Kick-off: surveillance octocopter with pan-tilt dome camera

Police, fire and plant-security crews want to look over a site within minutes, from a machine that two people can lift out of an estate car. We will build them an electric octocopter carrying a dome camera, about 150 a year.

What it must do:
- Stay up and land under control if any one motor or propeller stops.
- Hover for 12 minutes on 14.8 V packs, drawing no more than 810 W.
- Weigh 4.6 kg ready to fly.
- Measure no more than 850 mm square over the turning propellers, and 500 mm tall.
- Let the operator look all round without unwinding, at 120°/s, and from 10° above the horizon to straight down, at 90°/s.
- Give a picture that rotor vibration doesn't blur.
- Let the pilot call up a forward view wherever the main camera points.
- Keep the camera on board if its mounting fails; it flies near people.
- Keep the camera at least 30 mm off the ground, as crews land on grass and gravel.
- Let crews change packs without tools.

It flies in dry weather from 0 to 35 °C.

It must take the motors that our service vans carry, with four M3 holes on a 25 mm circle, and our flight-control board, with M3 holes on a 45 mm square.

Material, bought parts and labour should stay under €2,600 an aircraft, without the ground station. Tooling has to pay for itself at this volume.

We are an ordinary light-engineering firm. We have lathes, mills, routers, presses, saws, a paint booth and polymer printers. Suppliers within a day's drive do casting, moulding, forming, sheet metal, gears, composites, springs, plating and circuit boards.

**Design reasoning**

**Eight rotors inside 850 mm**

The motor-out rule sets the thrust. Packs, motors, controllers and propellers alone come to 1,080 + 1,296 + 240 + 188 = 2,804 g. With frame, legs, camera and wiring I estimate 5.4 kg, not the 4.6 kg asked for, so I size everything for 5.4 kg. Each rotor then carries 5.4 × 9.81 / 8 = 6.6 N. If one stops, the rotor best placed to help must give about 13.2 N. I ask for 15 N from each.

Eight rotors in a flat ring need a width of 3.41 propeller diameters, so 850 mm allows 249 mm propellers at most. Four coaxial pairs take 330 mm propellers above and 350 mm below, within about 770 mm. The disc area is nearly equal, 0.38 m² against 0.39 m², and the pairs lose some thrust because the lower rotor works in the upper one's wash. Cost decides: eight arms would need sixteen side plates and eight controller shelves, where four arms need eight and four. I take the coaxial pairs.

At 15 N a rotor needs 0.36 N·m at 6,500 rpm. A 550 rpm/V motor gives 0.0174 N·m per ampere, so 21 A is enough, and a 30 A controller covers it. All eight together draw 170 A, or 85 A from each of two packs. A 6.6 Ah 15C pack gives 99 A, and its XT90 plug takes 90 A for short peaks.

In hover, 810 W is 55 A. The two packs hold 2 × 6.6 × 14.8 = 195 Wh, and 85 percent of that lasts 0.205 h, or 12.3 minutes. There is almost nothing to spare.

**Arms that climb over the legs**

The motors sit 290 mm out and 59 mm above the bottom plate, with their axes leaning 9° inward, which costs 1.2 percent of the lift. The arms have to climb. With motors level with the centre plates, the lower propellers would sweep through the leg arches. As laid out they pass over them by about 10 mm.

A tube arm would need machined motor mounts and another home for the controllers. I make each arm a box instead: two 2 mm side plates 50 mm apart, two motor plates, and a shelf with one controller above and one below. Tabs enter slots, and three spacers, each 0.2 mm short, let the screws clamp the tabbed plates' shoulders.

Two rotors lift 30 N. At the slot by the root that is 5.4 N·m. The side plates are 20 mm deep there, and with slot and spacer hole taken out they leave about 210 mm³, so the stress is about 26 MPa. Notches and fatigue aren't in that sum, so an arm must be load-cycled before release, but phenolic laminate bears about 100 MPa in bending. It is also cheaper than carbon sheet and doesn't screen the radio antennas, so all frame plates are routed from it: 2 mm generally, 3 mm for the leg arches. Every inside corner that receives a square tab gets a relief for the 1.5 mm cutter.

The two centre plates stand 20 mm apart on turned posts and grip the arm roots. The power board lies between them. The flight board stands on rubber mounts on top, under a vacuum-formed orange ASA dome that the satellite receiver can see through. A one-sided forming tool should pay at 150 a year, though it isn't priced yet.

**Packs in the belly, camera below**

The leg arches stand 110 mm apart, and a rib divides the space into two bays 54 mm wide and 37 mm high for packs of 50 by 34 mm. Soft foam takes up the rest and gives way to a swollen pack. A gate shuts each end. It hooks over the bottom plate, slides 7 mm and is locked by a thumb screw. Straps would be cheaper, but the gate also hangs the deck's edge from the bottom plate.

A leg that folds would tip turning propellers into the ground, and the arches are only 3 mm thick fore and aft. On each side a diagonal brace of 2 mm aluminium strip therefore ties them together, besides the straight braces. The two slope opposite ways, so that one of them pulls whichever way the craft drifts. By a rough sum each bears about 150 N fore and aft, against the craft's weight of 53 N. They end 173 mm above the ground, and packs and gates come out above them. They stand edgeways to the camera, but still add a bar to the picture on each side.

The camera hangs under the deck on eight silicone dampers, 53 mm ahead of centre, which leaves room behind it for the video transmitter. Three posts pass through 13 mm holes in its plate and end in 16 mm washers, 5 mm below it. If the dampers tear, the plate lands on the washers. The head's lowest point is 42 mm above the ground, or 37 mm with the camera down on its washers.

A small fixed camera in the nose gives the pilot's view. A switch on the power board sends either picture to the one transmitter.

**Looking round without winding up a cable**

Endless pan needs a slip ring on the axis, so the pan motor must sit beside it. A NEMA 8 stepper rides on the turning platform and walks its 22-tooth pinion round a fixed 88-tooth ring. Taking the turning part, about 0.6 kg, as a disc of 60 mm radius, its inertia is 0.0011 kg·m². Reaching 120°/s in 0.1 s takes 23 mN·m. The motor's 18 mN·m times 4 gives 72 mN·m before losses, and I count on 50.

Tilt uses a flat NEMA 14 stepper through 17 and 68 teeth. A 0.2 kg head needs about 5 mN·m to reach 90°/s in 0.1 s, against 80 rated. A brass weight behind balances the zoom module, so the motor hardly has to hold the head up. Neither axis has a brake; the steppers' holding torque does that work.

The platform hangs from a hollow aluminium spindle in two 6803 bearings, and the head turns in two 6802s. The left tilt journal has an 11 mm bore, which passes the video cable with its plug on.

The camera's seven white shells are sintered from PA12. Injection tools at, say, €5,000 each would add €33 per shell in the first year. Sintering alone won't hold a gear centre, so the bearing and motor seats are bored afterwards. The ring is acetal and the pinions brass, all turned and hobbed.

**Leads, assembly and service**

Battery and controller sockets are soldered to the power board on the bench, and after that leads only plug in. A 30 A fuse is soldered behind each controller socket, above the feed's 21 A peak; without it, a short in a controller or its leads could start a fire. Six cores run to the camera through a connector on the deck and the slip ring. Grommets line the looms' holes in the centre plates and the deck.

The build starts with the bottom plate, its posts, corner blocks and power board. Legs, tray wall, nose, deck and antennas follow, then the four closed arms, then the top plate with its electronics. The camera is built separately and hung on its dampers. Dome, packs, gates and propellers come last. To change a motor, two outer screws come out of an arm plate, which springs aside and frees the motor with its plate.

**Check against the brief**

- Motor-out: not shown. The 13.2 N assumes upright rotors and an even load. The 9° lean adds 1 percent, and the camera's turning part, 0.6 kg hung 53 mm forward, adds 3 percent at the front: 13.8 N, against the 15 N I ask for. So small a margin on an estimated mass needs a weighed and balanced craft, and a measured rotor thrust, before release. That load takes 0.36 × 13.8 / 15 = 0.33 N·m, above the motor's continuous 0.2 N·m, so the craft must land at once; to be tested in flight.
- 12 minutes at 810 W: 12.3 minutes on paper, if 5.4 kg really hovers on 810 W; to be tested.
- 4.6 kg: missed, at an estimated 5.4 kg. I see no cheap way to shed 0.8 kg: will the buyer take 5.4 kg?
- Size: met, about 770 mm square and 412 mm tall. Two people lift 2.7 kg each out of the car, and nothing has to be unfolded.
- Pan: endless turning is met. A clear view all round is missed, because the leg arches and their braces cross the picture to either side; folding legs would cost more and weigh more. Will the buyer accept that the pilot turns the craft to clear the view?
- Tilt: met, 12° up to 90° down, with stops 3° beyond each end.
- Slewing speeds: the torque is there; to be tested.
- Vibration: to be tested. Nothing levels the picture in roll.
- Pilot's view: met, but only one picture is sent at a time.
- Camera retention: the three posts hold it if the dampers tear; the jolt as it lands on the washers is to be tested.
- Ground clearance: met on firm ground, 37 mm at worst. On soft ground the thin feet sink until the skid buffers bear. Buffers 9 mm up would leave 28 mm with the camera down on its washers, so they sit 3 mm up, which leaves 37 - 3 = 34 mm. The round buffers may themselves sink 4 mm, which leaves just 30 mm; to be tested on wet grass. If they sink further, the legs must be longer.
- Packs without tools: met, by thumb screws and hand-pulled plugs.
- Motor and board patterns: met, with four M3 holes on a 25 mm circle in each motor plate, and M3 mounts on a 45 mm square.
- Dry weather, 0 to 35 °C: the frame is open and suits dry air only; controller temperature at 35 °C is to be tested. At 0 °C the packs give less than their rated charge, which the flight time can't spare; how warm they must be at take-off is to be worked out.
- €2,600: not costed, nor is the payback on the dome's tool; both sums are due before it is ordered. Four arms, laminate sheet, sintered shells and the formed dome serve it.

Some weak spots remain, and one must go. The packs still have no fuse, so their plugs are the only hard disconnect, and a short in a pack lead or on the power board could start a fire. Each pack lead needs a fuse that bears 85 A. Its rating, and a place for it close to the pack, are still to be worked out; the model below doesn't have it, and no aircraft goes out without it. The arches are thin fore and aft, and can still bend above and below their diagonal braces, so landings with forward drift need testing. The pack's size and the stepper drivers' pin order must be checked against suppliers' sheets before ordering.

design.py (build123d, millimetres) builds the pieces and their assembly, and ends with product, the parts list, where each made piece names the folder of its shop programs. Its other words: bodies: what moves as one, the first standing still; joins: how the copies of a body hold; joints: a tree, each at 0 in the pose drawn; stops: copies that meet at the end of a range; couples: gears, screws, belts and cables; cables: drawn only; order: each copy with the way it comes from, and how far; show: about six seconds of the product at work; yearly: how many are made in a year; spec: the ratings, loads, sizes and flows of such a product; drives: what moves each axis; tools: tool points with their payload; balances: it walks, flies, swims or balances. Part 1 of 4:

FILE: design.py
"""RotorKonzept RKM 8X: a coaxial octocopter of routed plates, with a pan-tilt dome camera."""

import math

from build123d import *


# ---------------------------------------------------------------- plates and their joints
LAMINATE = "phenolic laminate"
PLATE, LEG_PLATE = 2, 3
TAB_PLAY, RELIEF_R = 0.1, 0.85  # reliefs let a 1.5 mm cutter clear square corners, and leave the ends of tabs and slots whole
EDGE_R = 2
M3_CLEAR, M3_CORE, M3_SINK = 3.4, 2.5, 6.72  # ISO 10642 head
SPACER_D, SPACER_THREAD, SPACER_DRILL = 6, 8, 10.5
NIP = 0.2  # spacers are this much short, so that their screws clamp the shoulders of the tabbed plates between
GROMMET_BORE, GROMMET_HOLE, GROMMET_D, GROMMET_LIP = 18, 22, 26, 2
INSERT_D, INSERT_LENGTH = 4, 4  # heat-set, M3
BLOCK, BLOCK_LENGTH, BLOCK_HOLE = 10, 20, 5  # corner blocks
BREAK, PRINT_PLAY = 0.3, 0.6

# ---------------------------------------------------------------- centre frame
BOTTOM_Z, POST_LENGTH = 270, 20
ROOT_Z = BOTTOM_Z + PLATE
TOP_Z = ROOT_Z + POST_LENGTH
ROOF_Z = TOP_Z + PLATE
ARM_ANGLES = {"front left": -135, "front right": -45, "rear right": 45, "rear left": 135}
LOBE, WAIST, TONGUE_WIDTH, TOP_TONGUE, BOTTOM_TONGUE = 120, 90, 68, 111, 115
DOME_SCREW = 87
POSTS = [(104.5, -18), (104.5, 18)]  # along and across an arm
STRAP_SLOT, STRAP_SLOT_Y = (27, 6), 88
DOME_R, DOME_WALL, DOME_SINK, DOME_LIP = 81, 1, 2, 0.5
EAR_R, EAR_FILLET = 4.5, 4.5
CLAMP_SIZE = (22, 11)
LAMP_AT, LAMP_SIZE = (42, -92), (8, 6, 13)
STATUS_LAMP_AT = (88, -37)  # beside each battery plug

# ---------------------------------------------------------------- arms: along the arm, and above the bottom plate
ARM_INSIDE = 50
ARM_HALF = ARM_INSIDE / 2 + PLATE
ARM_START, ROOT_TAB, ROOT_TAB_AT = 80, 14, 96
ROOT_BLOCK = (ARM_START + BLOCK_LENGTH / 2, (ARM_INSIDE - BLOCK) / 2)  # along and across: each side plate is screwed to a corner block
ARM_UPPER = [(LOBE, POST_LENGTH), (146, 23), (171, 30), (229, 53), (324, 85)]
ARM_LOWER = [ARM_UPPER[-1], (321, 62), (304, 48), (247, 35.5), (183, 12), (153, 3), (LOBE, 0)]
MOTOR_AT, DIHEDRAL = (290, 59), 9
MOTOR_PLATE_GAP, MOTOR_PLATE_LENGTH, MOTOR_TAB, MOTOR_PLATE_HOLE = 10, 46, 18, 12
SHELF_AT, SHELF_SLOPE, SHELF_ENDS = (121, 6.5), 16.5, (-8.5, 96.5)
SHELF_TAB, SHELF_TABS = 10, (0, 88)
SHELF_SPACERS = [(-3, 6.5), (87, 7.3)]
SHELF_NOTCH = (13.5, 30)  # lets the lower controller's leads pass
ESC_SIZE, ESC_EDGE, ESC_AT = (66, 34, 12), 4.5, 42
TIE_WIDTH, TIE_THICK, TIE_PITCH, TIE_SLOT = 3.6, 1.1, 52, (7, 3.4)  # two cable ties bind the hanging controller to its shelf
TAPE_SIZE = (44, 25, 2.3)  # the upper controller is pressed onto foam tape between the ties, and stays clear of them

# ---------------------------------------------------------------- motor: heights from its mounting face
MOTOR_D, MOTOR_PCD = 47, 25  # four M3 on the usual 25 mm circle of 41 mm outrunners
BASE_D, BASE_HEIGHT, TUBE_TOP = 44, 6, 23
CHANNEL_WIDTH, CHANNEL_FROM, CHANNEL_FLOOR = 9, 11, 3.5  # cooling and lead channels
STATOR_D, STATOR_BORE, STATOR_Z, STACK, POLES, MAGNETS = 41, 15, 8.5, 14, 24, 22
RING_Z, RING_WALL, AIR_GAP = 7.5, 1, 0.3
BELL_HEIGHT, BELL_SPIGOT, BELL_BAND, BELL_TOP_D = 10, 2, 6.5, 42
BELL_INSIDE_D, BELL_ROOF, BELL_HUB_D, BELL_HUB_Z, BELL_NOSE_D = 42.4, 7.8, 20, 3, 6.8
VENTS, VENT_SIZE, VENT_Z, BELL_SEAM = 6, (14, 5), 5.3, 0.5
BELL_DISH, BELL_DISH_DEPTH = (12, 18), 0.5  # inner and outer radius of the shallow ring in the cap
SHAFT_D, SHAFT_PILOT, SHAFT_COLLAR, END_PLAY = 5, (8, 2), (9, 2), 0.05
ADAPTER_D, ADAPTER_HEIGHT, ADAPTER_PCD = 22, 8, 14
ADAPTER_HOLE, ADAPTER_COUNTERBORE = 2.7, (4.8, 2.8)  # the screw heads lie under the propeller's seat
SERRATIONS, SERRATION_DEPTH, SERRATION_FROM = 24, 0.4, 5.5  # the seat bites into the hub
STUD_D, STUD_SEAT, STUD_RELIEF, STUD_LENGTH = 6, 7.5, (4.6, 2), 20  # M6
HUB_D, HUB_HEIGHT = 21.5, 8
WASHER_HEIGHT = 2.5
SPINNER_D, SPINNER_HEIGHT, SPINNER_TIP, SPINNER_THREAD, SPINNER_DRILL = 14.6, 23.5, 3.5, 12, 15
TOMMY_D, TOMMY_Z = 2.5, 18.5  # for the bar that tightens the spinner
PELLET_D, PELLET_DEPTH, PELLET_Z = 2.5, 2.5, 23  # a nylon pellet in the stud's thread locks the spinner either way round
SLIP = 0.04  # comes off a shaft that is bonded or pushed in
JOURNAL_PRESS = 0.012  # m5 journals
ADAPTER_Z = TUBE_TOP + BELL_HEIGHT
HUB_Z = ADAPTER_Z + ADAPTER_HEIGHT
WASHER_Z = HUB_Z + HUB_HEIGHT
PAN_BEARING, TILT_BEARING = (17, 26, 5), (15, 24, 5)  # 6803, 6802

# ---------------------------------------------------------------- propellers
UPPER_PROP, LOWER_PROP = 330, 350
PEAK_THRUST = 15
TRAILING_EDGE = 0.3
AEROFOIL = [(0.04, 0.33, 0.22), (0.16, 0.6, 0.3), (0.36, 0.74, 0.26), (0.64, 0.59, 0.13)]  # share of the chord, and of the thickness above and below it
# radius on the upper propeller, leading edge, trailing edge, pitch angle, thickness
BLADE = [(7, 6, -6, 10, 3.8), (13, 9.5, -8, 20, 3.8), (21, 14, -9, 28, 3.4), (33, 18, -10, 30, 3), (50, 21, -10.5, 25.5, 2.7),
         (75, 23, -9.5, 19, 2.4), (105, 22.5, -7, 14, 2), (130, 19.5, -4, 11, 1.7), (148, 15, -1.5, 9.5, 1.4),
         (159, 10, 0.5, 8.5, 1.2), (165, 5, 2, 8, 1.1)]
# angle of a blade from its arm, and sense seen from above (1: anticlockwise); upper, then lower
ROTORS = {"front left": ((133, 1), (96, -1)), "front right": ((174, -1), (68, 1)),
          "rear right": ((153, 1), (92, -1)), "rear left": ((104, -1), (39, 1))}

# ---------------------------------------------------------------- legs: across the craft, and above the floor
LEG_GAP = 110
LEG_FACE = LEG_GAP / 2 + LEG_PLATE
LEG_OUTER = [(64, BOTTOM_Z), (203.5, 150), (208, 6)]
LEG_FOOT = [(208, 6), (190, 0), (172, 5)]
LEG_INNER = [(172, 5), (176, 41), (163, 118), (78, 202)]
LEG_THROAT = [(74, 211), (69, 220), (52, 230)]  # leaves the camera 5 mm to sway
LEG_WINDOWS = [[(71, 237), (85, 218), (112, 203), (135, 185), (151, 202), (114, 233), (74, 251)],
               [(148, 172), (168, 144), (181, 113), (198, 117), (186, 153), (164, 186)],
               [(187, 96), (190, 68), (186, 38), (202, 38), (207, 69), (204, 98)]]
LEG_BRACES = [(146, 188, 45), (191, 103, 12)]  # place and slope of each rung's brace
BRACE_WIDTH, BRACE_TAB, BRACE_TO_SPACER = 18, 9, 6.3
DIAGONAL_ENDS = [(183, 60), (141, 166)]  # where the right-hand diagonal brace is screwed to the front arch, and to the rear one
DIAGONAL_SHEET, DIAGONAL_WIDTH, DIAGONAL_PAST, DIAGONAL_BEND = 2, 10, 6, 47
SKID_AT, SKID_D, SKID_WALL, SKID_LENGTH = (188, 14), 8, 1, 302  # the buffers bear once the feet have sunk 3 mm
BUFFER_D, BUFFER_LENGTH, BUFFER_PAST = 22, 26, 3
SKID_TO_SPACER = 9.5
SKID_CLAMP, PINCH_SCREW, PINCH_SLIT, PINCH_INSERT = (27, 10, 15), -7.5, 2, -6.5
BLOCK_X = 29

# ---------------------------------------------------------------- tray
DECK_Z, DECK_HALF, DAMPER_HEIGHT, DAMPER_D, DAMPER_NECK = 228, 73, 16, 19, 10
TRAY_Z = DECK_Z + PLATE
BAY_HEIGHT = BOTTOM_Z - TRAY_Z
CAMERA_PLATE_Z = DECK_Z - DAMPER_HEIGHT - PLATE
DAMPERS = [(side * x, y) for y in (-116, 20) for side in (-1, 1) for x in (43, 63)]
CAMERA_TRAVEL = 5  # on the dampers, up to the nose plate and down to the catch washers
CATCHES, CATCH_HOLE, CATCH_WASHER = [(-64, -102), (64, -102), (0, 27)], 13, (16, 1)  # loose posts that keep the camera if its dampers let go
CATCH_LENGTH = DAMPER_HEIGHT + PLATE + CAMERA_TRAVEL
# Half outlines: each corner with its radius
DECK_OUTLINE = [(21, -98.5, 2), (21, -113, 2), (35, -124, 7), (DECK_HALF, -124, 7), (DECK_HALF, -96, 2), (46, -66, 2), (46, -53, 2),
                (DECK_HALF, -53, 7), (DECK_HALF, 53, 7), (44, 53, 2), (44, 72, 2)]
CAMERA_PLATE_OUTLINE = [(22, -112, 2), (40, -122.5, 2), (63, -122.5, 2), (74, -108, 7), (74, -95, 7), (58, -70, 2), (58, -20, 2), (72, 10, 7), (72, 29, 7)]
DAMPER_LOBE, CATCH_LOBE = 8, 10
WALL_Y, WALL_SCREW, WALL_TAB, WALL_TAB_X = -98, (62, 259), 12, 42
WALL_SPACER = -WALL_Y - PLATE - LEG_FACE
NOSE_HALF, NOSE_Y, NOSE_SPAN = 20.5, -112, (CAMERA_PLATE_Z + PLATE + CAMERA_TRAVEL, 266)
BRACKET_SHEET, BRACKET_WIDTH, BRACKET_HEIGHT, BRACKET_FLANGES, BRACKET_HOLE = 1.5, 11, 35, (40, 13), 8.5
BRACKET_Y = WALL_Y - BRACKET_WIDTH / 2
PILOT_Z, PILOT_DEPTH, PILOT_HOLDER, PILOT_SCREW_X, PILOT_LEAD_Z = 237, 12, 20, 14.5, 250
PILOT_PIVOT_Z, PILOT_WASHER = 239, (10, 1.5)

# ---------------------------------------------------------------- supply and avionics
PACK_SIZE, PAD_SIZE = (142, 50, 34), (2 * DECK_HALF, 104, 3)
PACK_PLACES = [(0, side * (PLATE + PACK_SIZE[1]) / 2) for side in (-1, 1)]  # each slides in between the rib and a leg arch, in a bay 54 wide and 37 high
GUIDE_SIZE, GUIDE_RAMP, GUIDE_Y = (80, 4, 6), 20, 31  # soft foam over and beside each pack: it holds it down, and gives way to a swollen one
RIB_LENGTH, RIB_TAB_X = 100, 38
GATE_HALF, GATE_SCREW_Z = 36, DECK_Z - BLOCK / 2
HOOK_Y, HOOK_NECK, HOOK_NOSE, HOOK_HEIGHT, HOOK_THROAT = 21, 8, 7, 4, PLATE + 0.2  # the gate slides by the length of a nose to lock
GATE_SLOT = (HOOK_NECK + HOOK_NOSE + 4.4, 3.2)
GATE_PAD = (68, 20, 3)  # squeezed by a third
SOCKET_X, SOCKET_SIZE, SOCKET_NOSE = 44, (27, 21, 10.4), 24.5  # XT90PW board socket, from its pins
SOCKET_PITCH, SOCKET_HOLE, PLUG_NOSE, PLUG_LENGTH, PLUG_CUP = 10.9, 3.8, (7, 18.4, 8), 13, (6, 6.5)
PACK_LEAD_D, PACK_LEAD_AT = 5.2, 41  # 10 AWG; this and the grip are measured from the socket's pins
PACK_LEAD_BEND = 16  # radius of the leads' turn round the gate
GRIP_SPAN, GRIP_WALL, GRIP_LIP, BOOT_FROM, BOOT_DEPTH = (32.5, 47), 2, 3, 36, 12
FINGER_BAY_X, FINGER_BAY_WIDTH, FINGER_BAY_R = 79, 66, 8  # room for thumb and finger on either side of a plug
BOARD = 1.6
POWER_OUTLINE, POWER_LIFT = [(68, 20), (50, 28), (28, 50)], 4  # a quarter
POWER_HOLES = [(a * x, b * y) for x, y in ((14, 40), (58, 16)) for a in (-1, 1) for b in (-1, 1)]
FEED_AT, FEED_LANES = 46, (7.5, -7.5)  # along and across an arm: the XT30PW board sockets of its upper and lower controller
FEED_SIZE, FEED_SHOULDER, FEED_NOSE, FEED_PITCH, FEED_HOLE, FEED_PLUG_LENGTH = (9.5, 10.2, 5.2), 8, (6, 8.8, 4), 5, 1.9, 16
FUSE_SIZE, FUSE_AT = (10.1, 3.1, 3.1), -8.5  # behind each controller socket, measured from its pins
POWER_PLUGS = {"flight": (-12, -26), "camera": (0, -35), "pilot": (12, -26), "video": (0, 35),
               "left lamp": (-25, -16), "right lamp": (25, -16), "left status": (-33.5, -16), "right status": (33.5, -16)}
FLIGHT_BOARD, FLIGHT_HOLES, MOUNT_SIZE = 60, 45, (8, 12)  # M3 on the usual 45 mm square
FLIGHT_PLUGS = {"front left": (-25, -9), "front right": (25, -9), "rear right": (25, 9), "rear left": (-25, 9),
                "power": (-8, -25), "satellite": (8, -25), "radio": (-8, 25)}
MAST_R, LEAD_HOLE_AT = 44, 56
MAST_Z = ROOF_Z + ARM_INSIDE - NIP
RECEIVER_AT, RECEIVER_SIZE, TRANSMITTER_Y = 60, (38, 20, 11), 59
ANTENNA_Y, ANTENNA_D, ANTENNA_LENGTH, ANTENNA_SPLAY = 104, 4, 120, 35  # the two dipoles hang behind the legs, below all plates and the packs
ANTENNA_ROOT, ANTENNA_SEAT, ANTENNA_BORE, COAX_WAY = (7, -17), 14, ANTENNA_D + 0.1, 3
ANTENNA_FOOT, ANTENNA_SCREW_X, ANTENNA_WINDOW, ANTENNA_WINDOW_Z = (34, 9, 11), 12.5, (14, 8), -8
HARNESS_Y, DECK_HOLE_Y = 74, -72
CAMERA_PLUG_Y, CAMERA_PLUG_SIZE = -90.5, (25, 10, 8)

# ---------------------------------------------------------------- camera: heights from the tilt axis
CAMERA_AT = (0, -53, 101)
PAN, TILT = -12, 12
CAMERA_TOP = CAMERA_PLATE_Z - CAMERA_AT[2]
BALL_R, YOKE_TOP_R, YOKE_TOP, YOKE_WALL = 59.5, 61.5, 53.5, 1.8
SLOT_HALF, SLOT_CORNER, SLOT_CROWN = 27, 37, 46
PLATFORM_R, PLATFORM_UNDER, PLATFORM_TOP = 63.7, 61, 64
CUP_TOP_R, CUP_WALL, CUP_ROOF, SEAM = 68, 2, 2.5, 0.9
GASKET_WIDTH, GASKET_THICK, GASKET_SEAT, RIM_PCD = 7, 3, 2, 112
HEAD_R, HEAD_HALF, HEAD_WALL = 58.7, 26, 2
BROW_GAP, BROW_WALL, BROW_REACH = 0.8, 1.6, 30  # the brows follow the head inward to this far from its top
WINDOW_D, WINDOW_THICK, WINDOW_SEAT, BEZEL_D, BEZEL_SLOPE = 32, 2, 52.4, 41, 12
EYE_ANGLE, EYE_D, SCOOP_D, EAR_AT, MICROPHONE_D = 38, 10, 20, (31, 16), 4
CAPSULE_LENGTH, EYE_SEAT, EAR_SEAT = 7, 8.5, 7.3  # depths under the head's face
# The camera's inside
MODULE, RING_TEETH, PINION_TEETH, BACKLASH = 0.8, 88, 22, 0.08
MESH_PLAY = 0.06  # on the centres, for the play of the two pilots and the acetal ring's run-out: 0.12 of backlash in all
CENTRES = MODULE * (RING_TEETH + PINION_TEETH) / 2 + MESH_PLAY
GEAR_Z, GEAR_WIDTH, BARREL_D, RING_LIP, RING_PCD, RING_PRESS = 70, 6, 39, 2, 32, 0.07
HOLDER_FLANGE = 2
RING_TOP = CAMERA_TOP - CUP_ROOF - HOLDER_FLANGE
RING_HEIGHT = RING_TOP - GEAR_Z
INDEX_R, INDEX_D, INDEX_STEPS = 26.5, 7, 8
PINION_HUB, PINION_BORE = (11, 5.5), 4
SLEEVE_LENGTH = 10
PAN_BEARING_Z = (GEAR_Z + RING_LIP, GEAR_Z + RING_LIP + PAN_BEARING[2] + SLEEVE_LENGTH)
CIRCLIP_Z = PAN_BEARING_Z[1] + PAN_BEARING[2]
SPINDLE_FLANGE, SPINDLE_BORE, SPINDLE_PCD, SPINDLE_TOP = (32, 5), 14, 25.5, 95
SPINDLE_COLLAR, SPINDLE_LEAD_IN = (36, 3), (0.5, 1.5)
SLIP_RING_D, SLIP_RING_FLANGE, SLIP_RING_PCD, SLIP_RING_LENGTH, SLIP_RING_STUB = 12.4, 24, 18.4, 22, (5, 6)
SLIP_RING_Z, SLIP_RING_HOLE = CAMERA_TOP + PLATE, SLIP_RING_FLANGE + 0.4  # base and plate go on over the wired slip ring
SLIP_RING_END = SLIP_RING_Z - SLIP_RING_LENGTH - SLIP_RING_STUB[1]
DRIVE_BUSH = (SLIP_RING_STUB[0] - 0.2, SPINDLE_BORE + 0.5, SLIP_RING_STUB[1] - 1)  # bore, outside and height, before it is squeezed
PLUG_WAY = 11  # passes a six-way JST GH plug
CAMERA_BOARD_Z, CAMERA_BOARD_D, CAMERA_BOARD_BORE = 84, 110, 42
BOARD_POSTS = [(x, y) for x in (-27, 27) for y in (-40, 40)]
CAMERA_PLUGS = {"slip ring": (0, -46), "pan motor": (-41, -22), "tilt motor": (43, 16), "tilt home": (43, -16), "pan home": (0, 46), "zoom": (-41, 22)}
COVER_SCREW_R, COVER_SEAT = 55.5, 56.3
CHEEK, CHEEK_TAB, CHEEK_SCREW = 2, 20, (31.5, 30)
TILT_MOTOR_X, TILT_EARS, TILT_PILOT, HOME_R = 42, 44, 16, 34
WHEEL_TEETH, TILT_PINION_TEETH, WHEEL_WIDTH = 68, 17, 5
TILT_CENTRES = MODULE * (WHEEL_TEETH + TILT_PINION_TEETH) / 2
WHEEL_HOLES, WHEEL_HOLE_D, WHEEL_PCD = 6, 12, 34
TILT_STOPS = (-3, 93 + TILT)  # three degrees past each end of the view
LUG_AT, LUG_D, LUG_LENGTH, TRACK_DEPTH = 22, 6, 3.5, 3
WEIGHT_D, WEIGHT_LENGTH, WEIGHT_SEAT = 25, 9, 48  # balances the zoom module; the little that it leaves keeps the teeth on one flank
NEMA8, NEMA8_HOLES, NEMA8_LENGTH, NEMA8_PILOT = 20, 16, 30, 15
TRUNNION_R, TRUNNION_INSIDE, SET_SCREW_X = 14, 16, 21
STUB_SEAT = SLOT_HALF + 1.5
BOSS_FACE = STUB_SEAT + TILT_BEARING[2]
STUB_LENGTH = BOSS_FACE - TRUNNION_INSIDE
STUB_BORE, STUB_HEAD, FLAT, TILT_SHAFT = PLUG_WAY, (17.5, 1.5), 0.5, 5
ZOOM_BOARD_Y, ZOOM_HOLES, HEAD_SCREW_Z = -14, (23, 32), 44
PILOT_29, PILOT_22 = 2.4, 1.8  # pilot holes for tapping screws

ON_FLOOR = (Align.CENTER, Align.CENTER, Align.MIN)
HANGING = (Align.CENTER, Align.CENTER, Align.MAX)
SIDES = (-1, 1)


# ================================================================ sketch helpers
def polar(radius, angle):
    return radius * math.cos(math.radians(angle)), radius * math.sin(math.radians(angle))


def circle_of(diameter, count, start=0):
    return [polar(diameter / 2, start + 360 * k / count) for k in range(count)]


def on_arm(angle, along, across=0):
    (a, b), (c, d) = polar(along, angle), polar(across, angle + 90)
    return a + c, b + d


def mirrored(half):
    return [*half, *((-x, y) for x, y in reversed(half))]


def half_section(points):
    """A turned piece's half section, from (radius, height) corners."""
    with BuildSketch(Plane.XZ) as section:
        Polygon(*points, align=None)
    return section.sketch


def drill_point(diameter):
    return diameter / 2 / math.tan(math.radians(59))


def cut_holes(places, diameter=M3_CLEAR):
    with Locations(*places):
        Circle(diameter / 2, mode=Mode.SUBTRACT)


def cut_mortises(places, length):
    with Locations(*places):
        Rectangle(length + TAB_PLAY, PLATE + TAB_PLAY, mode=Mode.SUBTRACT)
        with GridLocations(length + TAB_PLAY - 2 * RELIEF_R, PLATE + TAB_PLAY, 2, 2):
            Circle(RELIEF_R, mode=Mode.SUBTRACT)


def add_tabs(places, length, depth=PLATE):
    """Each tab stands on its place's x axis and points along its y; its corners lead it in."""
    with Locations(*places):
        Polygon(*mirrored([(length / 2, 0), (length / 2, depth - BREAK), (length / 2 - BREAK, depth)]), align=None)
        with GridLocations(length + 2 * RELIEF_R, 0, 2, 1):
            Circle(RELIEF_R, mode=Mode.SUBTRACT)


def both_edges(x, half_width):
    return [Pos(x, half_width), Pos(x, -half_width) * Rot(0, 0, 180)]


def gear_outline(teeth):
    """Involute teeth of 20 degrees, one of them centred on +x."""
    pitch_r = MODULE * teeth / 2
    base_r, root_r, tip_r = pitch_r * math.cos(math.radians(20)), pitch_r - 1.25 * MODULE, pitch_r + MODULE

    def involute(r):
        angle = math.acos(min(base_r / r, 1))
        return math.tan(angle) - angle

    def half_angle(r):
        return math.degrees((math.pi * MODULE - BACKLASH) / (4 * pitch_r) + involute(pitch_r) - involute(r))

    radii, step = (root_r, pitch_r, tip_r), 360 / teeth
    edges = []
    for k in range(teeth):
        up = [polar(r, k * step - half_angle(r)) for r in radii]
        down = [polar(r, k * step + half_angle(r)) for r in reversed(radii)]
        edges += [Edge.make_three_point_arc(*up), Edge.make_line(up[-1], down[0]), Edge.make_three_point_arc(*down),
                  Edge.make_line(down[-1], polar(root_r, (k + 1) * step - half_angle(root_r)))]
    return Face(Wire(edges))


# ================================================================ centre frame
ARMS = list(ARM_ANGLES.values())
POST_PLACES = [on_arm(a, *p) for a in ARMS for p in POSTS]
DOME_PLACES = [on_arm(a, DOME_SCREW) for a in ARMS]
MOUNT_PLACES = [(x * FLIGHT_HOLES / 2, y * FLIGHT_HOLES / 2) for x in SIDES for y in SIDES]
MAST_PLACES = circle_of(2 * MAST_R, 4)
BLOCK_SCREWS = [(x * (BLOCK_X + BLOCK_HOLE), y * (LEG_FACE + BLOCK / 2)) for y in SIDES for x in SIDES]
BRACKET_SCREWS = [(side * (NOSE_HALF + BRACKET_HOLE), BRACKET_Y) for side in SIDES]
ROOT_SCREWS = [on_arm(a, ROOT_BLOCK[0] + BLOCK_HOLE, side * ROOT_BLOCK[1]) for a in ARMS for side in SIDES]
GATE_BLOCK_SCREWS = [(side * (DECK_HALF - BLOCK / 2), -2 * BLOCK_HOLE) for side in SIDES]
FLOOR_SCREWS = [*GATE_BLOCK_SCREWS, CATCHES[-1]]  # countersunk, and covered by the pad under the packs
RIB_TABS = [Pos(side * RIB_TAB_X, 0) for side in SIDES]
SOCKET_PINS, FEED_PINS = ([(0, side * pitch / 2) for side in SIDES] for pitch in (SOCKET_PITCH, FEED_PITCH))
ANTENNA_SCREWS = [(side * ANTENNA_SCREW_X, ANTENNA_Y) for side in SIDES]
ANTENNA_ROOTS = [Pos(side * ANTENNA_ROOT[0], 0, ANTENNA_ROOT[1]) * Rot(0, side * (180 - ANTENNA_SPLAY), 0) for side in SIDES]
LEAD_HOLES, HARNESS_HOLES = [on_arm(a, LEAD_HOLE_AT) for a in ARMS], [(0, side * HARNESS_Y) for side in SIDES]


def centre_outline(tongue):
    """Four arm lobes and two tongues, with what both centre plates share."""
    with BuildSketch() as plate:
        with BuildLine():
            for a in ARMS:
                Line(on_arm(a, LOBE, -ARM_HALF), on_arm(a, LOBE, ARM_HALF))
                ThreePointArc(on_arm(a, LOBE, ARM_HALF), polar(WAIST, a + 45), on_arm(a + 90, LOBE, -ARM_HALF))
        make_face()
        Rectangle(TONGUE_WIDTH, 2 * tongue)
        fillet(plate.vertices(), EDGE_R)
        cut_holes(POST_PLACES + DOME_PLACES)
        cut_mortises([Pos(*on_arm(a, ROOT_TAB_AT, side * (ARM_HALF - PLATE / 2))) * Rot(0, 0, a) for a in ARMS for side in SIDES], ROOT_TAB)
    return plate.sketch


def make_top_plate():
    with BuildPart() as plate:
        with BuildSketch():
            add(centre_outline(TOP_TONGUE))
            with Locations((0, -STRAP_SLOT_Y), (0, STRAP_SLOT_Y)):
                RectangleRounded(*STRAP_SLOT, EDGE_R, mode=Mode.SUBTRACT)
            cut_holes(MOUNT_PLACES + MAST_PLACES)
            cut_holes(LEAD_HOLES, GROMMET_HOLE)  # signal leads
            Circle(20, mode=Mode.SUBTRACT)  # lets the power board's heat out
        extrude(amount=PLATE)
    return plate.part


def make_bottom_plate():
    with BuildPart() as plate:
        with BuildSketch() as face:
            add(centre_outline(BOTTOM_TONGUE))
            with PolarLocations(FINGER_BAY_X, 2):  # the battery plugs are gripped from below and outside
                RectangleRounded(FINGER_BAY_WIDTH, FINGER_BAY_WIDTH, FINGER_BAY_R, align=(Align.MIN, Align.CENTER), mode=Mode.SUBTRACT)
            fillet([v for v in face.vertices() if abs(v.X) > WAIST and abs(abs(v.Y) - FINGER_BAY_WIDTH / 2) < 0.01], EDGE_R)
            cut_holes(POWER_HOLES + BLOCK_SCREWS + BRACKET_SCREWS + ROOT_SCREWS + ANTENNA_SCREWS)
            cut_mortises([Pos(0, WALL_Y + PLATE / 2), *RIB_TABS], WALL_TAB)
            cut_holes(HARNESS_HOLES, GROMMET_HOLE)  # camera, video and antenna leads
            with PolarLocations(DECK_HALF + PLATE - GATE_SLOT[1] / 2, 2), Locations(*[(0, side * HOOK_Y - HOOK_NOSE / 2) for side in SIDES]):
                SlotOverall(*GATE_SLOT, rotation=90, mode=Mode.SUBTRACT)  # the gates hook in here
            Circle(26, mode=Mode.SUBTRACT)  # saves mass
        extrude(amount=PLATE)
    return plate.part


def make_receiver_deck():
    with BuildPart() as plate:
        with BuildSketch() as cross:
            Circle(30)
            for angle in (0, 90):
                SlotCenterToCenter(2 * MAST_R, 11, rotation=angle)
            fillet(cross.vertices().sort_by_distance((0, 0, 0))[:8], 4)
            cut_holes(MAST_PLACES)
        extrude(amount=PLATE)
    return plate.part


def make_antenna_holder():
    """Hangs under the rear tongue and holds two antennas in a V; their coaxial leads leave forward through its window."""
    width, thick, height = ANTENNA_FOOT
    seats = [Pos(side * ANTENNA_ROOT[0], ANTENNA_ROOT[1]) * Rot(0, 0, 180 + side * ANTENNA_SPLAY) for side in SIDES]
    with BuildPart() as holder:
        with BuildSketch(Plane.XZ) as face:
            Rectangle(width, height, align=(Align.CENTER, Align.MAX))
            with Locations(*seats):
                Rectangle(thick, 2 * ANTENNA_SEAT)
            fillet(face.vertices(), 1)
            with Locations((0, ANTENNA_WINDOW_Z)):
                SlotOverall(*ANTENNA_WINDOW, mode=Mode.SUBTRACT)
        extrude(amount=thick / 2, both=True)
        with Locations(*[(x, 0, 0) for x, _ in ANTENNA_SCREWS]):
            Hole(PILOT_29 / 2, height - 2)
        with Locations(*[root * Pos(0, 0, ANTENNA_SEAT) for root in ANTENNA_ROOTS]):
            CounterBoreHole(COAX_WAY / 2, ANTENNA_BORE / 2, ANTENNA_SEAT, ANTENNA_SEAT + ANTENNA_WINDOW[1] + 1)
            CounterSinkHole(COAX_WAY / 2, ANTENNA_D / 2 + 0.8, 2, 90)
    return holder.part


def dome_outline():
    """The trim line: the rim, and an ear toward each arm."""
    with BuildSketch() as rim:
        Circle(DOME_R + DOME_LIP)
        for angle in (45, 135):
            SlotCenterToCenter(2 * DOME_SCREW, 2 * EAR_R, rotation=angle)
        fillet([v for v in rim.vertices() if abs(math.hypot(v.X, v.Y) - DOME_R - DOME_LIP) < 0.01 and abs(abs(v.X) - abs(v.Y)) < 2 * EAR_R], EAR_FILLET)
    return rim.sketch


def make_dome():
    with BuildPart() as dome:
        with Locations((0, 0, -DOME_SINK)):  # the centre lies under the rim, for draft
            Sphere(DOME_R)
        split(bisect_by=Plane.XY)
        extrude(dome_outline(), amount=DOME_WALL)
        with Locations((0, 0, -DOME_SINK)):
            Sphere(DOME_R - DOME_WALL, mode=Mode.SUBTRACT)
        with Locations(*DOME_PLACES):
            Hole(M3_CLEAR / 2)
    return dome.part


def make_dome_clamp():
    with BuildPart() as clamp:
        with BuildSketch():
            SlotOverall(*CLAMP_SIZE, rotation=90)
            cut_holes([(0, 0)])
        extrude(amount=PLATE)
    return clamp.part


def spacer(length):
    """A round spacer, tapped M3 at both ends."""
    with BuildPart() as rod:
        Cylinder(SPACER_D / 2, length, align=ON_FLOOR)
        chamfer(rod.edges().filter_by(GeomType.CIRCLE), BREAK)
        if length <= 2 * SPACER_DRILL:
            Hole(1.5)
        else:
            bore = [(0, 0), (1.5, 0), (1.5, SPACER_THREAD), (M3_CORE / 2, SPACER_THREAD), (M3_CORE / 2, SPACER_DRILL), (0, SPACER_DRILL + drill_point(M3_CORE))]
            for end in (bore, [(r, length - z) for r, z in bore]):
                revolve(half_section(end), Axis.Z, mode=Mode.SUBTRACT)
    return rod.part


def make_centre_post():
    return spacer(POST_LENGTH - NIP)


def make_arm_spacer():
    return spacer(ARM_INSIDE - NIP)


def make_leg_spacer():
    return spacer(LEG_GAP - NIP)


def make_wall_spacer():
    return spacer(WALL_SPACER)


def make_catch_post():
    return spacer(CATCH_LENGTH)


def make_corner_block():
    with BuildPart() as block:
        Box(BLOCK_LENGTH, BLOCK, BLOCK)
        with Locations(Pos(BLOCK_HOLE, 0, 0), Pos(-BLOCK_HOLE, 0, 0) * Rot(90, 0, 0)):
            Hole(1.5)
    return block.part


# ================================================================ arms
def make_arm_plate():
    """With its two outer screws out, it springs 5 mm aside and frees a motor with its plate."""
    motor, shelf = Pos(*MOTOR_AT) * Rot(0, 0, DIHEDRAL), Pos(*SHELF_AT) * Rot(0, 0, SHELF_SLOPE)
    with BuildPart() as plate:
        with BuildSketch() as side:
            with BuildLine():
                Polyline(ARM_LOWER[-1], (ARM_START, 0), (ARM_START, POST_LENGTH), ARM_UPPER[0])
                for edge in (ARM_UPPER, ARM_LOWER):
                    for k in range(0, len(edge) - 2, 2):
                        ThreePointArc(*edge[k:k + 3])
            make_face()
            fillet(side.vertices().sort_by(Axis.Y)[-1], 1)
            add_tabs([Pos(ROOT_TAB_AT, POST_LENGTH), Pos(ROOT_TAB_AT, 0) * Rot(0, 0, 180)], ROOT_TAB)
            cut_mortises([motor * Pos(0, way * (MOTOR_PLATE_GAP + PLATE) / 2) for way in SIDES], MOTOR_TAB)
            cut_mortises([shelf * Pos(x, 0) for x in SHELF_TABS], SHELF_TAB)
            cut_holes([motor, *(shelf * Pos(*p) for p in SHELF_SPACERS), Pos(ROOT_BLOCK[0] - BLOCK_HOLE, BLOCK / 2)])
        extrude(amount=PLATE)
    return plate.part


def make_motor_plate():
    with BuildPart() as plate:
        with BuildSketch():
            RectangleRounded(MOTOR_PLATE_LENGTH, ARM_INSIDE, EDGE_R)
            add_tabs(both_edges(0, ARM_INSIDE / 2), MOTOR_TAB)
            cut_holes([(0, 0)], MOTOR_PLATE_HOLE)
            cut_holes(circle_of(MOTOR_PCD, 4, 45))
        extrude(amount=PLATE)
    return plate.part


def make_controller_shelf():
    start, end = SHELF_ENDS
    with BuildPart() as shelf:
        with BuildSketch():
            with Locations(((start + end) / 2, 0)):
                Rectangle(end - start, ARM_INSIDE)
            add_tabs([place for x in SHELF_TABS for place in both_edges(x, ARM_INSIDE / 2)], SHELF_TAB)
            with Locations((start, 0)):
                RectangleRounded(2 * SHELF_NOTCH[0], SHELF_NOTCH[1], EDGE_R, mode=Mode.SUBTRACT)
            with Locations((ESC_AT, 0)), GridLocations(TIE_PITCH, ESC_SIZE[1] + TIE_SLOT[1], 2, 2):
                SlotOverall(*TIE_SLOT, mode=Mode.SUBTRACT)
        extrude(amount=PLATE)
    return shelf.part


# ================================================================ motors and propellers
ADAPTER_SCREWS = circle_of(ADAPTER_PCD, 4, 45)
RELIEF_Z, STUD_TOP = ADAPTER_HEIGHT + STUD_SEAT, ADAPTER_HEIGHT + STUD_LENGTH
ADAPTER_OUTSIDE = [(ADAPTER_D / 2, 0), (ADAPTER_D / 2, ADAPTER_HEIGHT - BREAK), (ADAPTER_D / 2 - BREAK, ADAPTER_HEIGHT), ((STUD_D - SLIP) / 2, ADAPTER_HEIGHT),
                   ((STUD_D - SLIP) / 2, RELIEF_Z), (STUD_D / 2, RELIEF_Z + STUD_RELIEF[1]), (STUD_D / 2, STUD_TOP - 0.7), (STUD_D / 2 - 0.7, STUD_TOP)]
ADAPTER_RECESS = SHAFT_PILOT[1] + 0.3
WASHER_OUTSIDE, WASHER_BORE = [(HUB_D / 2, 0), (HUB_D / 2, 1), (SPINNER_D / 2 + 1, WASHER_HEIGHT)], 6.2


def make_propeller_adapter():
    relief_r, relief_top = STUD_RELIEF[0] / 2, RELIEF_Z + STUD_RELIEF[1]
    with BuildPart() as adapter:
        revolve(half_section([(0, ADAPTER_RECESS), (SHAFT_PILOT[0] / 2, ADAPTER_RECESS), (SHAFT_PILOT[0] / 2, 0), *ADAPTER_OUTSIDE, (0, STUD_TOP)]), Axis.Z)
        revolve(half_section([(relief_r, RELIEF_Z), (STUD_D, RELIEF_Z), (STUD_D, relief_top), (relief_r, relief_top)]), Axis.Z, mode=Mode.SUBTRACT)
        with BuildPart(mode=Mode.PRIVATE) as groove:
            with BuildSketch(Plane.YZ.offset(SERRATION_FROM)):
                Polygon((0, -SERRATION_DEPTH), (SERRATION_DEPTH, 0), (-SERRATION_DEPTH, 0), align=None)
            extrude(amount=ADAPTER_D / 2)
            with Locations((SERRATION_FROM, 0, 0)):
                Cone(0, SERRATION_DEPTH, SERRATION_DEPTH, align=HANGING)
        with Locations((0, 0, ADAPTER_HEIGHT)):
            with PolarLocations(0, SERRATIONS):
                add(groove.part, mode=Mode.SUBTRACT)
            with Locations(*ADAPTER_SCREWS):
                CounterBoreHole(ADAPTER_HOLE / 2, ADAPTER_COUNTERBORE[0] / 2, ADAPTER_COUNTERBORE[1], ADAPTER_HEIGHT)
        pocket = [(0, 1), (PELLET_D / 2, 1), (PELLET_D / 2, -PELLET_DEPTH), (0, -PELLET_DEPTH - drill_point(PELLET_D))]
        revolve(Pos(STUD_D / 2, 0, PELLET_Z) * Rot(0, 90, 0) * half_section(pocket), Axis((0, 0, PELLET_Z), (1, 0, 0)), mode=Mode.SUBTRACT)
    return adapter.part


def make_propeller_washer():
    with BuildPart() as washer:
        revolve(half_section([(WASHER_BORE / 2, 0), *WASHER_OUTSIDE, (WASHER_BORE / 2, WASHER_HEIGHT)]), Axis.Z)
    return washer.part


def spinner_outline():
    """From the tip to the base: a round nose, and a flank that runs on from it."""
    with BuildLine() as outline:
        nose = JernArc((0, SPINNER_HEIGHT), (1, 0), SPINNER_TIP, -68)
        TangentArc(nose @ 1, (SPINNER_D / 2, 0), tangent=nose % 1)
    return outline.edges().sort_by(Axis.Y, reverse=True)


def make_spinner():
    with BuildPart() as spinner:
        with BuildSketch(Plane.XZ):
            with BuildLine():
                add(spinner_outline())
                Polyline((SPINNER_D / 2, 0), (3, 0), (3, SPINNER_THREAD), (2.5, SPINNER_THREAD), (2.5, SPINNER_DRILL), (0, SPINNER_DRILL + drill_point(5)),
                         (0, SPINNER_HEIGHT))
            make_face()
        revolve(axis=Axis.Z)
        with Locations(Pos(0, 0, TOMMY_Z) * Rot(90, 0, 0)):
            Hole(TOMMY_D / 2)
    return spinner.part


def blade_stations(diameter, sense):
    """Radius, leading edge, trailing edge, slope of the chord and thickness of each section."""
    root = BLADE[0][0]
    stretch = (diameter / 2 - root) / (BLADE[-1][0] - root)
    return [(root + (r - root) * stretch, sense * lead, sense * trail, sense * math.tan(math.radians(pitch)), thick) for r, lead, trail, pitch, thick in BLADE]


def blade_section(x, lead, trail, slope, thick):
    """One curve from the trailing edge round the nose and back."""
    back = [(1, TRAILING_EDGE / 2), *((u, above * thick) for u, above, _ in reversed(AEROFOIL))]
    face = [*((u, -below * thick) for u, _, below in AEROFOIL), (1, -TRAILING_EDGE / 2)]
    points = [Vector(x, y := lead + (trail - lead) * u, y * slope + rise) for u, rise in (*back, (0, 0), *face)]
    return Face(Wire([Edge.make_spline(points, parameters=list(range(len(points)))), Edge.make_line(points[-1], points[0])]))


def propeller(diameter, sense):
    """A bought two-blade propeller, with the 6 mm centring ring in its plain hub."""
    with BuildPart() as prop:
        loft([blade_section(*station) for station in blade_stations(diameter, sense)])
        add(prop.part.rotate(Axis.Z, 180))
        rim, half = HUB_D / 2, HUB_HEIGHT / 2
        revolve(half_section([(0, -half), (rim - 0.1, -half), (rim, 0), (rim - 0.1, half), (0, half)]), Axis.Z)
        Hole(STUD_D / 2)
    return prop.part


def make_upper_propeller_ccw():
    return propeller(UPPER_PROP, 1)


def make_upper_propeller_cw():
    return propeller(UPPER_PROP, -1)


def make_lower_propeller_ccw():
    return propeller(LOWER_PROP, 1)


def make_lower_propeller_cw():
    return propeller(LOWER_PROP, -1)


# ================================================================ legs
BRACE_PLACES = [(side * x, z, side * slope) for side in SIDES for x, z, slope in LEG_BRACES]
LEG_SPACERS = [(x + polar(BRACE_TO_SPACER, slope + 90)[0] * way, z + polar(BRACE_TO_SPACER, slope + 90)[1] * way)
               for (x, z, slope), way in zip(BRACE_PLACES, (-1, 1, -1, 1))]
LEG_SPACERS += [(side * (SKID_AT[0] + SKID_TO_SPACER), SKID_AT[1]) for side in SIDES]
BLOCK_LEVELS = (BOTTOM_Z - BLOCK / 2, TRAY_Z + BLOCK / 2)
ARCH_SCREWS = [(side * (BLOCK_X - BLOCK_HOLE), z) for z in BLOCK_LEVELS for side in SIDES]
WALL_SCREWS = [(side * WALL_SCREW[0], WALL_SCREW[1]) for side in SIDES]
DIAGONAL_SCREWS = [DIAGONAL_ENDS[0], (-DIAGONAL_ENDS[1][0], DIAGONAL_ENDS[1][1])]  # in the front arch; the rear one is the same, turned round


def leg_window(corners):
    with BuildSketch() as window:
        with BuildLine():
            Polyline(corners[-1], *corners[:-5])
            ThreePointArc(*corners[-6:-3])
            Line(*corners[-4:-2])
            ThreePointArc(*corners[-3:])
        make_face()
        fillet(window.vertices(), EDGE_R)
    return window.sketch


def make_leg_arch():
    with BuildPart() as arch:
        with BuildSketch() as half:
            with BuildLine():
                Polyline(LEG_INNER[-1], *LEG_THROAT, (0, TRAY_Z), (0, BOTTOM_Z), LEG_OUTER[0])
                ThreePointArc(*LEG_OUTER)
                ThreePointArc(*LEG_FOOT)
                SagittaArc(*LEG_INNER[:2], -1.5)
                ThreePointArc(*LEG_INNER[1:])
            make_face()
            fillet([v for v in half.vertices() if v.X > 0 and not 30 < v.Y < 50], EDGE_R)
            for corners in LEG_WINDOWS:
                add(leg_window(corners), mode=Mode.SUBTRACT)
            cut_holes([SKID_AT], SKID_D + 0.2)
            mirror(about=Plane.YZ)
            cut_mortises([Pos(x, z) * Rot(0, 0, slope) for x, z, slope in BRACE_PLACES], BRACE_TAB)
            cut_holes(LEG_SPACERS + ARCH_SCREWS + WALL_SCREWS + DIAGONAL_SCREWS)
        extrude(amount=LEG_PLATE)
    return arch.part


def make_leg_brace():
    with BuildPart() as brace:
        with BuildSketch():
            Rectangle(BRACE_WIDTH, LEG_GAP)
            add_tabs(both_edges(0, LEG_GAP / 2), BRACE_TAB, LEG_PLATE)
        extrude(amount=PLATE)
    return brace.part


def make_diagonal_brace():
    """A strip bent to a Z, whose ends lie on the inner faces of the two arches."""
    sheet, span, hole = DIAGONAL_SHEET, (LEG_GAP - NIP) / 2, math.dist(*DIAGONAL_ENDS) / 2
    end, back = hole + DIAGONAL_PAST, sheet * math.tan(math.radians(DIAGONAL_BEND / 2))
    bend = ((2 * span - sheet) / math.tan(math.radians(DIAGONAL_BEND)) - back) / 2
    half = [(-end, -span), (-bend, -span), (bend + back, span - sheet), (end, span - sheet)]
    with BuildPart() as brace:
        with BuildSketch() as strip:
            Polygon(*half, *((-x, -y) for x, y in half), align=None)
            for level, radius in ((span, 2 * sheet), (span - sheet, sheet)):
                fillet([v for v in strip.vertices() if abs(abs(v.Y) - level) < 0.01 and abs(v.X) < hole], radius)
        extrude(amount=DIAGONAL_WIDTH / 2, both=True)
        with Locations(*[Pos(side * hole, 0, 0) * Rot(90, 0, 0) for side in SIDES]):
            Hole(M3_CLEAR / 2)
    return brace.part


def make_skid():
    with BuildPart() as tube:
        Cylinder(SKID_D / 2, SKID_LENGTH)
        Hole(SKID_D / 2 - SKID_WALL)
    return tube.part


def make_skid_clamp():
    length, thick, height = SKID_CLAMP
    with BuildPart() as clamp:
        with BuildSketch(Plane.XZ):
            with Locations((length / 2 + PINCH_SCREW - INSERT_D, 0)):
                RectangleRounded(length, height, 1)
            cut_holes([(0, 0)], SKID_D + 0.2)
            cut_holes([(SKID_TO_SPACER, 0)], SPACER_D + PRINT_PLAY)
            Rectangle(length, PINCH_SLIT, align=(Align.MAX, Align.CENTER), mode=Mode.SUBTRACT)
        extrude(amount=thick / 2, both=True)
        with Locations(Pos(PINCH_SCREW, 0, -height / 2) * Rot(180, 0, 0)):
            CounterBoreHole(M3_CLEAR / 2, INSERT_D / 2, height / 2)
    return clamp.part


# ================================================================ tray
RING_SCREWS, SLIP_RING_SCREWS, RIM_SCREWS = circle_of(RING_PCD, 3, 90), circle_of(SLIP_RING_PCD, 3, 30), circle_of(RIM_PCD, 4, 45)


def tray_outline(half):
    with BuildSketch() as plate:
        Polygon(*mirrored([(x, y) for x, y, _ in half]), align=None)
        for x, y, radius in half:
            fillet([v for v in plate.vertices() if math.dist((abs(v.X), v.Y), (x, y)) < 0.01], radius)
    return plate.sketch


def make_deck():
    with BuildPart() as deck:
        with BuildSketch():
            add(tray_outline(DECK_OUTLINE))
            cut_holes(DAMPERS, DAMPER_NECK)
            cut_holes(BLOCK_SCREWS + BRACKET_SCREWS + CATCHES[:2])
            cut_mortises([*(Pos(side * WALL_TAB_X, WALL_Y + PLATE / 2) for side in SIDES), *RIB_TABS], WALL_TAB)
            cut_holes([(0, DECK_HOLE_Y)], GROMMET_HOLE)  # camera cable
        extrude(amount=PLATE)
        with Locations(*[(x, y, PLATE) for x, y in FLOOR_SCREWS]):
            CounterSinkHole(M3_CLEAR / 2, M3_SINK / 2, PLATE, 90)
    return deck.part


def make_camera_plate():
    middle = CAMERA_AT[1]
    # The face that the camera's gasket seals on, and lobes round the front dampers and the rear catch
    rounds = [((0, middle), CUP_TOP_R - 2), *((at, DAMPER_LOBE) for at in DAMPERS[:4]), (CATCHES[-1], CATCH_LOBE)]
    with BuildPart() as plate:
        with BuildSketch() as face:
            add(tray_outline(CAMERA_PLATE_OUTLINE))
            for at, radius in rounds:
                with Locations(at):
                    Circle(radius)
            fillet([v for v in face.vertices() if any(abs(math.dist((v.X, v.Y), at) - radius) < 0.01 and abs(v.Y - at[1]) > 0.01 for at, radius in rounds)], EDGE_R)
            cut_holes(DAMPERS, DAMPER_NECK)
            cut_holes(CATCHES, CATCH_HOLE)
            cut_holes([(0, middle)], SLIP_RING_HOLE)
            cut_holes([(x, middle + y) for x, y in RING_SCREWS + RIM_SCREWS])
        extrude(amount=PLATE)
    return plate.part


def make_tray_wall():
    screw_x, screw_z = WALL_SCREW
    with BuildPart() as wall:
        with BuildSketch() as face:
            Polygon(*mirrored([(screw_x + 5, 0), (screw_x + 5, screw_z - TRAY_Z + 3), (screw_x - 8, BAY_HEIGHT)]), align=None)
            fillet(face.vertices(), EDGE_R)
            add_tabs([Pos(0, BAY_HEIGHT), *(Pos(side * WALL_TAB_X, 0) * Rot(0, 0, 180) for side in SIDES)], WALL_TAB)
            cut_holes([(x, z - TRAY_Z) for x, z in WALL_SCREWS])
            cut_holes([(0, PILOT_LEAD_Z - TRAY_Z)], 10)  # pilot camera's lead
        extrude(amount=PLATE)
    return wall.part


def make_nose_plate():
    low, high = NOSE_SPAN
    with BuildPart() as plate:
        with BuildSketch():
            with Locations((0, (low + high) / 2 - PILOT_Z)):
                RectangleRounded(2 * NOSE_HALF - 0.6, high - low, 1)
            RectangleRounded(PILOT_HOLDER + 0.5, PILOT_HOLDER + 0.5, 1.6, mode=Mode.SUBTRACT)
            cut_holes([(side * PILOT_SCREW_X, 0) for side in SIDES], 2.4)
        extrude(amount=PLATE)
    return plate.part


def make_tray_bracket():
    sheet, (foot, head) = BRACKET_SHEET, BRACKET_FLANGES
    with BuildPart() as bracket:
        with BuildSketch(Plane.XZ) as channel:
            Polygon((0, 0), (foot, 0), (foot, sheet), (sheet, sheet), (sheet, BRACKET_HEIGHT - sheet), (head, BRACKET_HEIGHT - sheet),
                    (head, BRACKET_HEIGHT), (0, BRACKET_HEIGHT), align=None)
            outer, inner = channel.vertices().group_by(Axis.X)[:2]
            fillet(outer, 2 * sheet)
            fillet([v for v in channel.vertices() if v in inner or abs(v.X - sheet) < 0.01], sheet)
        extrude(amount=BRACKET_WIDTH / 2, both=True)
        with Locations(Pos(BRACKET_HOLE, 0, 0), Pos(0, 0, PILOT_PIVOT_Z - TRAY_Z) * Rot(0, 90, 0)):
            Hole(M3_CLEAR / 2)
    return bracket.part


def make_battery_pad():
    """The floor of both bays; the dampers' lips lie below its face."""
    with BuildPart() as pad:
        with BuildSketch():
            RectangleRounded(*PAD_SIZE[:2], 7)
            SlotOverall(RIB_LENGTH + 4, PLATE + 1, mode=Mode.SUBTRACT)
            cut_holes(DAMPERS[4:], DAMPER_NECK + 4)
        extrude(amount=PAD_SIZE[2])
    return pad.part

def make_bay_rib():
    """Parts the two packs, and guides them in."""
    with BuildPart() as rib:
        with BuildSketch():
            RectangleRounded(RIB_LENGTH, BAY_HEIGHT, EDGE_R)
            add_tabs([place for side in SIDES for place in both_edges(side * RIB_TAB_X, BAY_HEIGHT / 2)], WALL_TAB)
            SlotOverall(RIB_LENGTH - 20, BAY_HEIGHT / 2, mode=Mode.SUBTRACT)
        extrude(amount=PLATE)
    return rib.part


def make_bay_gate():
    """Shuts one mouth of the bay, and hangs the deck's edge from the bottom plate.

    Its two hooks go up through their slots and slide over the plate; the thumb screw in its foot then locks the slide.
    """
    top = BOTTOM_Z - GATE_SCREW_Z
    back, tip, crown = -HOOK_NECK / 2, HOOK_NECK / 2 + HOOK_NOSE, HOOK_THROAT + HOOK_HEIGHT
    hook = [(back, 0), (tip - 1.5, 0), (tip - 1.5, HOOK_THROAT), (tip, HOOK_THROAT + 0.8), (tip, crown - 1), (tip - 1, crown), (back + 1, crown), (back, crown - 1)]
    with BuildPart() as gate:
        with BuildSketch() as face:
            Polygon(*mirrored([(6, -BLOCK / 2), (GATE_HALF, 11), (GATE_HALF, top)]), align=None)
            fillet(face.vertices(), EDGE_R)
            with Locations(*[(side * HOOK_Y, top) for side in SIDES]):
                Polygon(*hook, align=None)
                with Locations((HOOK_NECK / 2, 0)):
                    SlotOverall(2 * HOOK_NOSE, HOOK_THROAT, align=(Align.MIN, Align.MIN), mode=Mode.SUBTRACT)
                with Locations((back - RELIEF_R, 0)):
                    Circle(RELIEF_R, mode=Mode.SUBTRACT)
            cut_holes([(0, 0)])
        extrude(amount=PLATE)
    return gate.part


def make_pack_guide():
    length, height, thick = GUIDE_SIZE
    with BuildPart() as guide:
        with BuildSketch():
            Polygon(*mirrored([(length / 2, 0), (length / 2, 1.5), (length / 2 - GUIDE_RAMP, height)]), align=None)
        extrude(amount=thick)
    return guide.part


def make_gate_pad():
    with BuildPart() as pad:
        with BuildSketch():
            RectangleRounded(*GATE_PAD[:2], 4)
        extrude(amount=GATE_PAD[2])
    return pad.part


def make_plug_grip():
    """Is potted over a battery plug's solder joints. Fingers pull on its two lips, and its boot leads the wires down past the bottom plate's edge."""
    (front, rear), (_, width, height) = GRIP_SPAN, SOCKET_SIZE
    half, shoulder, (cup_d, cup_length) = width / 2 + GRIP_WALL, SOCKET_NOSE + PLUG_LENGTH, PLUG_CUP
    flank = [(front, half), (rear - 2 * GRIP_LIP, half), (rear - GRIP_WALL, half + GRIP_LIP), (rear, half + GRIP_LIP)]
    with BuildPart() as grip:
        with BuildSketch(Plane.XY.offset(-BOOT_DEPTH)) as plan:
            Polygon(*[(x, -y) for x, y in flank], *reversed(flank), align=None)
            fillet(plan.vertices().group_by(Axis.X)[-1], 1)
        extrude(amount=BOOT_DEPTH + height + GRIP_WALL)
        with Locations((BOOT_FROM, 0, -GRIP_WALL)):
            Box(rear, 2 * width, BOOT_DEPTH, align=(Align.MAX, Align.CENTER, Align.MAX), mode=Mode.SUBTRACT)
        with BuildSketch(Plane.YZ.offset(front)), Locations((0, height / 2)):
            RectangleRounded(width + PRINT_PLAY, height + PRINT_PLAY, 1.5)
        extrude(amount=shoulder - front, mode=Mode.SUBTRACT)
        chamfer(grip.faces().sort_by(Axis.X)[0].inner_wires()[0].edges(), BREAK)
        with BuildSketch(Plane.YZ.offset(shoulder)), Locations((0, height / 2)):
            SlotCenterToCenter(SOCKET_PITCH, cup_d + 1.5)
        extrude(amount=cup_length + 1, mode=Mode.SUBTRACT)
        with Locations(*[Pos(PACK_LEAD_AT, y, -BOOT_DEPTH) * Rot(180, 0, 0) for _, y in SOCKET_PINS]):
            CounterSinkHole((PACK_LEAD_D + PRINT_PLAY) / 2, PACK_LEAD_D / 2 + 1.2, BOOT_DEPTH + height / 2, 90)
    return grip.part


# ================================================================ circuit boards
def make_power_board():
    with BuildPart() as board:
        with BuildSketch() as outline:
            Polygon(*mirrored([*((x, -y) for x, y in reversed(POWER_OUTLINE)), *POWER_OUTLINE]), align=None)
            fillet(outline.vertices(), EDGE_R)
            cut_holes(POWER_HOLES, 3.2)
            cut_holes([on_arm(a, FEED_AT, lane + y) for a in ARMS for lane in FEED_LANES for _, y in FEED_PINS], FEED_HOLE)
            cut_holes([(side * SOCKET_X, y) for side in SIDES for _, y in SOCKET_PINS], SOCKET_HOLE)
        extrude(amount=BOARD)
    return board.part


def make_flight_board():
    with BuildPart() as board:
        with BuildSketch():
            RectangleRounded(FLIGHT_BOARD, FLIGHT_BOARD, 5)
            cut_holes(MOUNT_PLACES, 3.2)
        extrude(amount=BOARD)
    return board.part


def make_camera_board():
    with BuildPart() as board:
        with BuildSketch():
            Circle(CAMERA_BOARD_D / 2)
            cut_holes([(0, 0)], CAMERA_BOARD_BORE)
            cut_holes(BOARD_POSTS, 3.2)
        extrude(amount=BOARD)
    return board.part


# ================================================================ camera: each shell is built about the crossing of the two axes
COVER_SCREWS, SPINDLE_SCREWS = circle_of(2 * COVER_SCREW_R, 4, 45), circle_of(SPINDLE_PCD, 3, 90)
PAN_MOTOR_SCREWS = [(x * NEMA8_HOLES / 2 - CENTRES, y * NEMA8_HOLES / 2) for x in SIDES for y in SIDES]
CHEEK_SCREWS = [(x * CHEEK_SCREW[0], y * CHEEK_SCREW[1]) for x in SIDES for y in SIDES]
ZOOM_SCREWS = [(x * ZOOM_HOLES[0] / 2, z * ZOOM_HOLES[1] / 2) for x in SIDES for z in SIDES]
INDEX_HOLES = circle_of(2 * INDEX_R, INDEX_STEPS)[1:]  # the missing hole marks home
EYE = Rot(90 + EYE_ANGLE, 0, 0)
EAR = Rot(90 + EAR_AT[0], 0, 0) * Rot(0, EAR_AT[1], 0)
RING_SEAT_R, JOURNAL_R, STUB_R = (PAN_BEARING[1] - RING_PRESS) / 2, (PAN_BEARING[0] + JOURNAL_PRESS) / 2, (TILT_BEARING[0] + JOURNAL_PRESS) / 2
RING_BORE = [(RING_SEAT_R + 0.5, RING_HEIGHT), (RING_SEAT_R, RING_HEIGHT - 0.5), (RING_SEAT_R, RING_LIP), (11.5, RING_LIP), (11.5, 0)]
JOURNAL_Z, SPINDLE_HEIGHT = PAN_BEARING_Z[0] - PLATFORM_TOP, SPINDLE_TOP - PLATFORM_TOP
FLANGE_R, PAN_MOTOR_SEAT = (SPINDLE_FLANGE[0] - SLIP) / 2, NEMA8_PILOT + SLIP
SPINDLE_OUTSIDE = [(FLANGE_R, 0), (FLANGE_R, SPINDLE_FLANGE[1]), (9.8, SPINDLE_FLANGE[1]), (9.8, JOURNAL_Z), (JOURNAL_R, JOURNAL_Z),
                   (JOURNAL_R, SPINDLE_HEIGHT - 0.5), (JOURNAL_R - 0.5, SPINDLE_HEIGHT)]
# The drive bush is led in and sits on a step; the slip ring's stub enters it from above, and so pushes it away from the capsule
SPINDLE_INSIDE = [(SPINDLE_BORE / 2 + SPINDLE_LEAD_IN[0], SPINDLE_HEIGHT), (SPINDLE_BORE / 2, SPINDLE_HEIGHT - SPINDLE_LEAD_IN[1]),
                  (SPINDLE_BORE / 2, SLIP_RING_END - PLATFORM_TOP), (PLUG_WAY / 2, SLIP_RING_END - PLATFORM_TOP), (PLUG_WAY / 2, 0)]
SPINDLE_GROOVE = (16.4, CIRCLIP_Z - PLATFORM_TOP, 1.3)  # for a snap ring SW 17, which has no lugs to foul the slip ring's holder
SLEEVE_D, SLEEVE_BORE = PAN_BEARING[1] - 0.2, 23
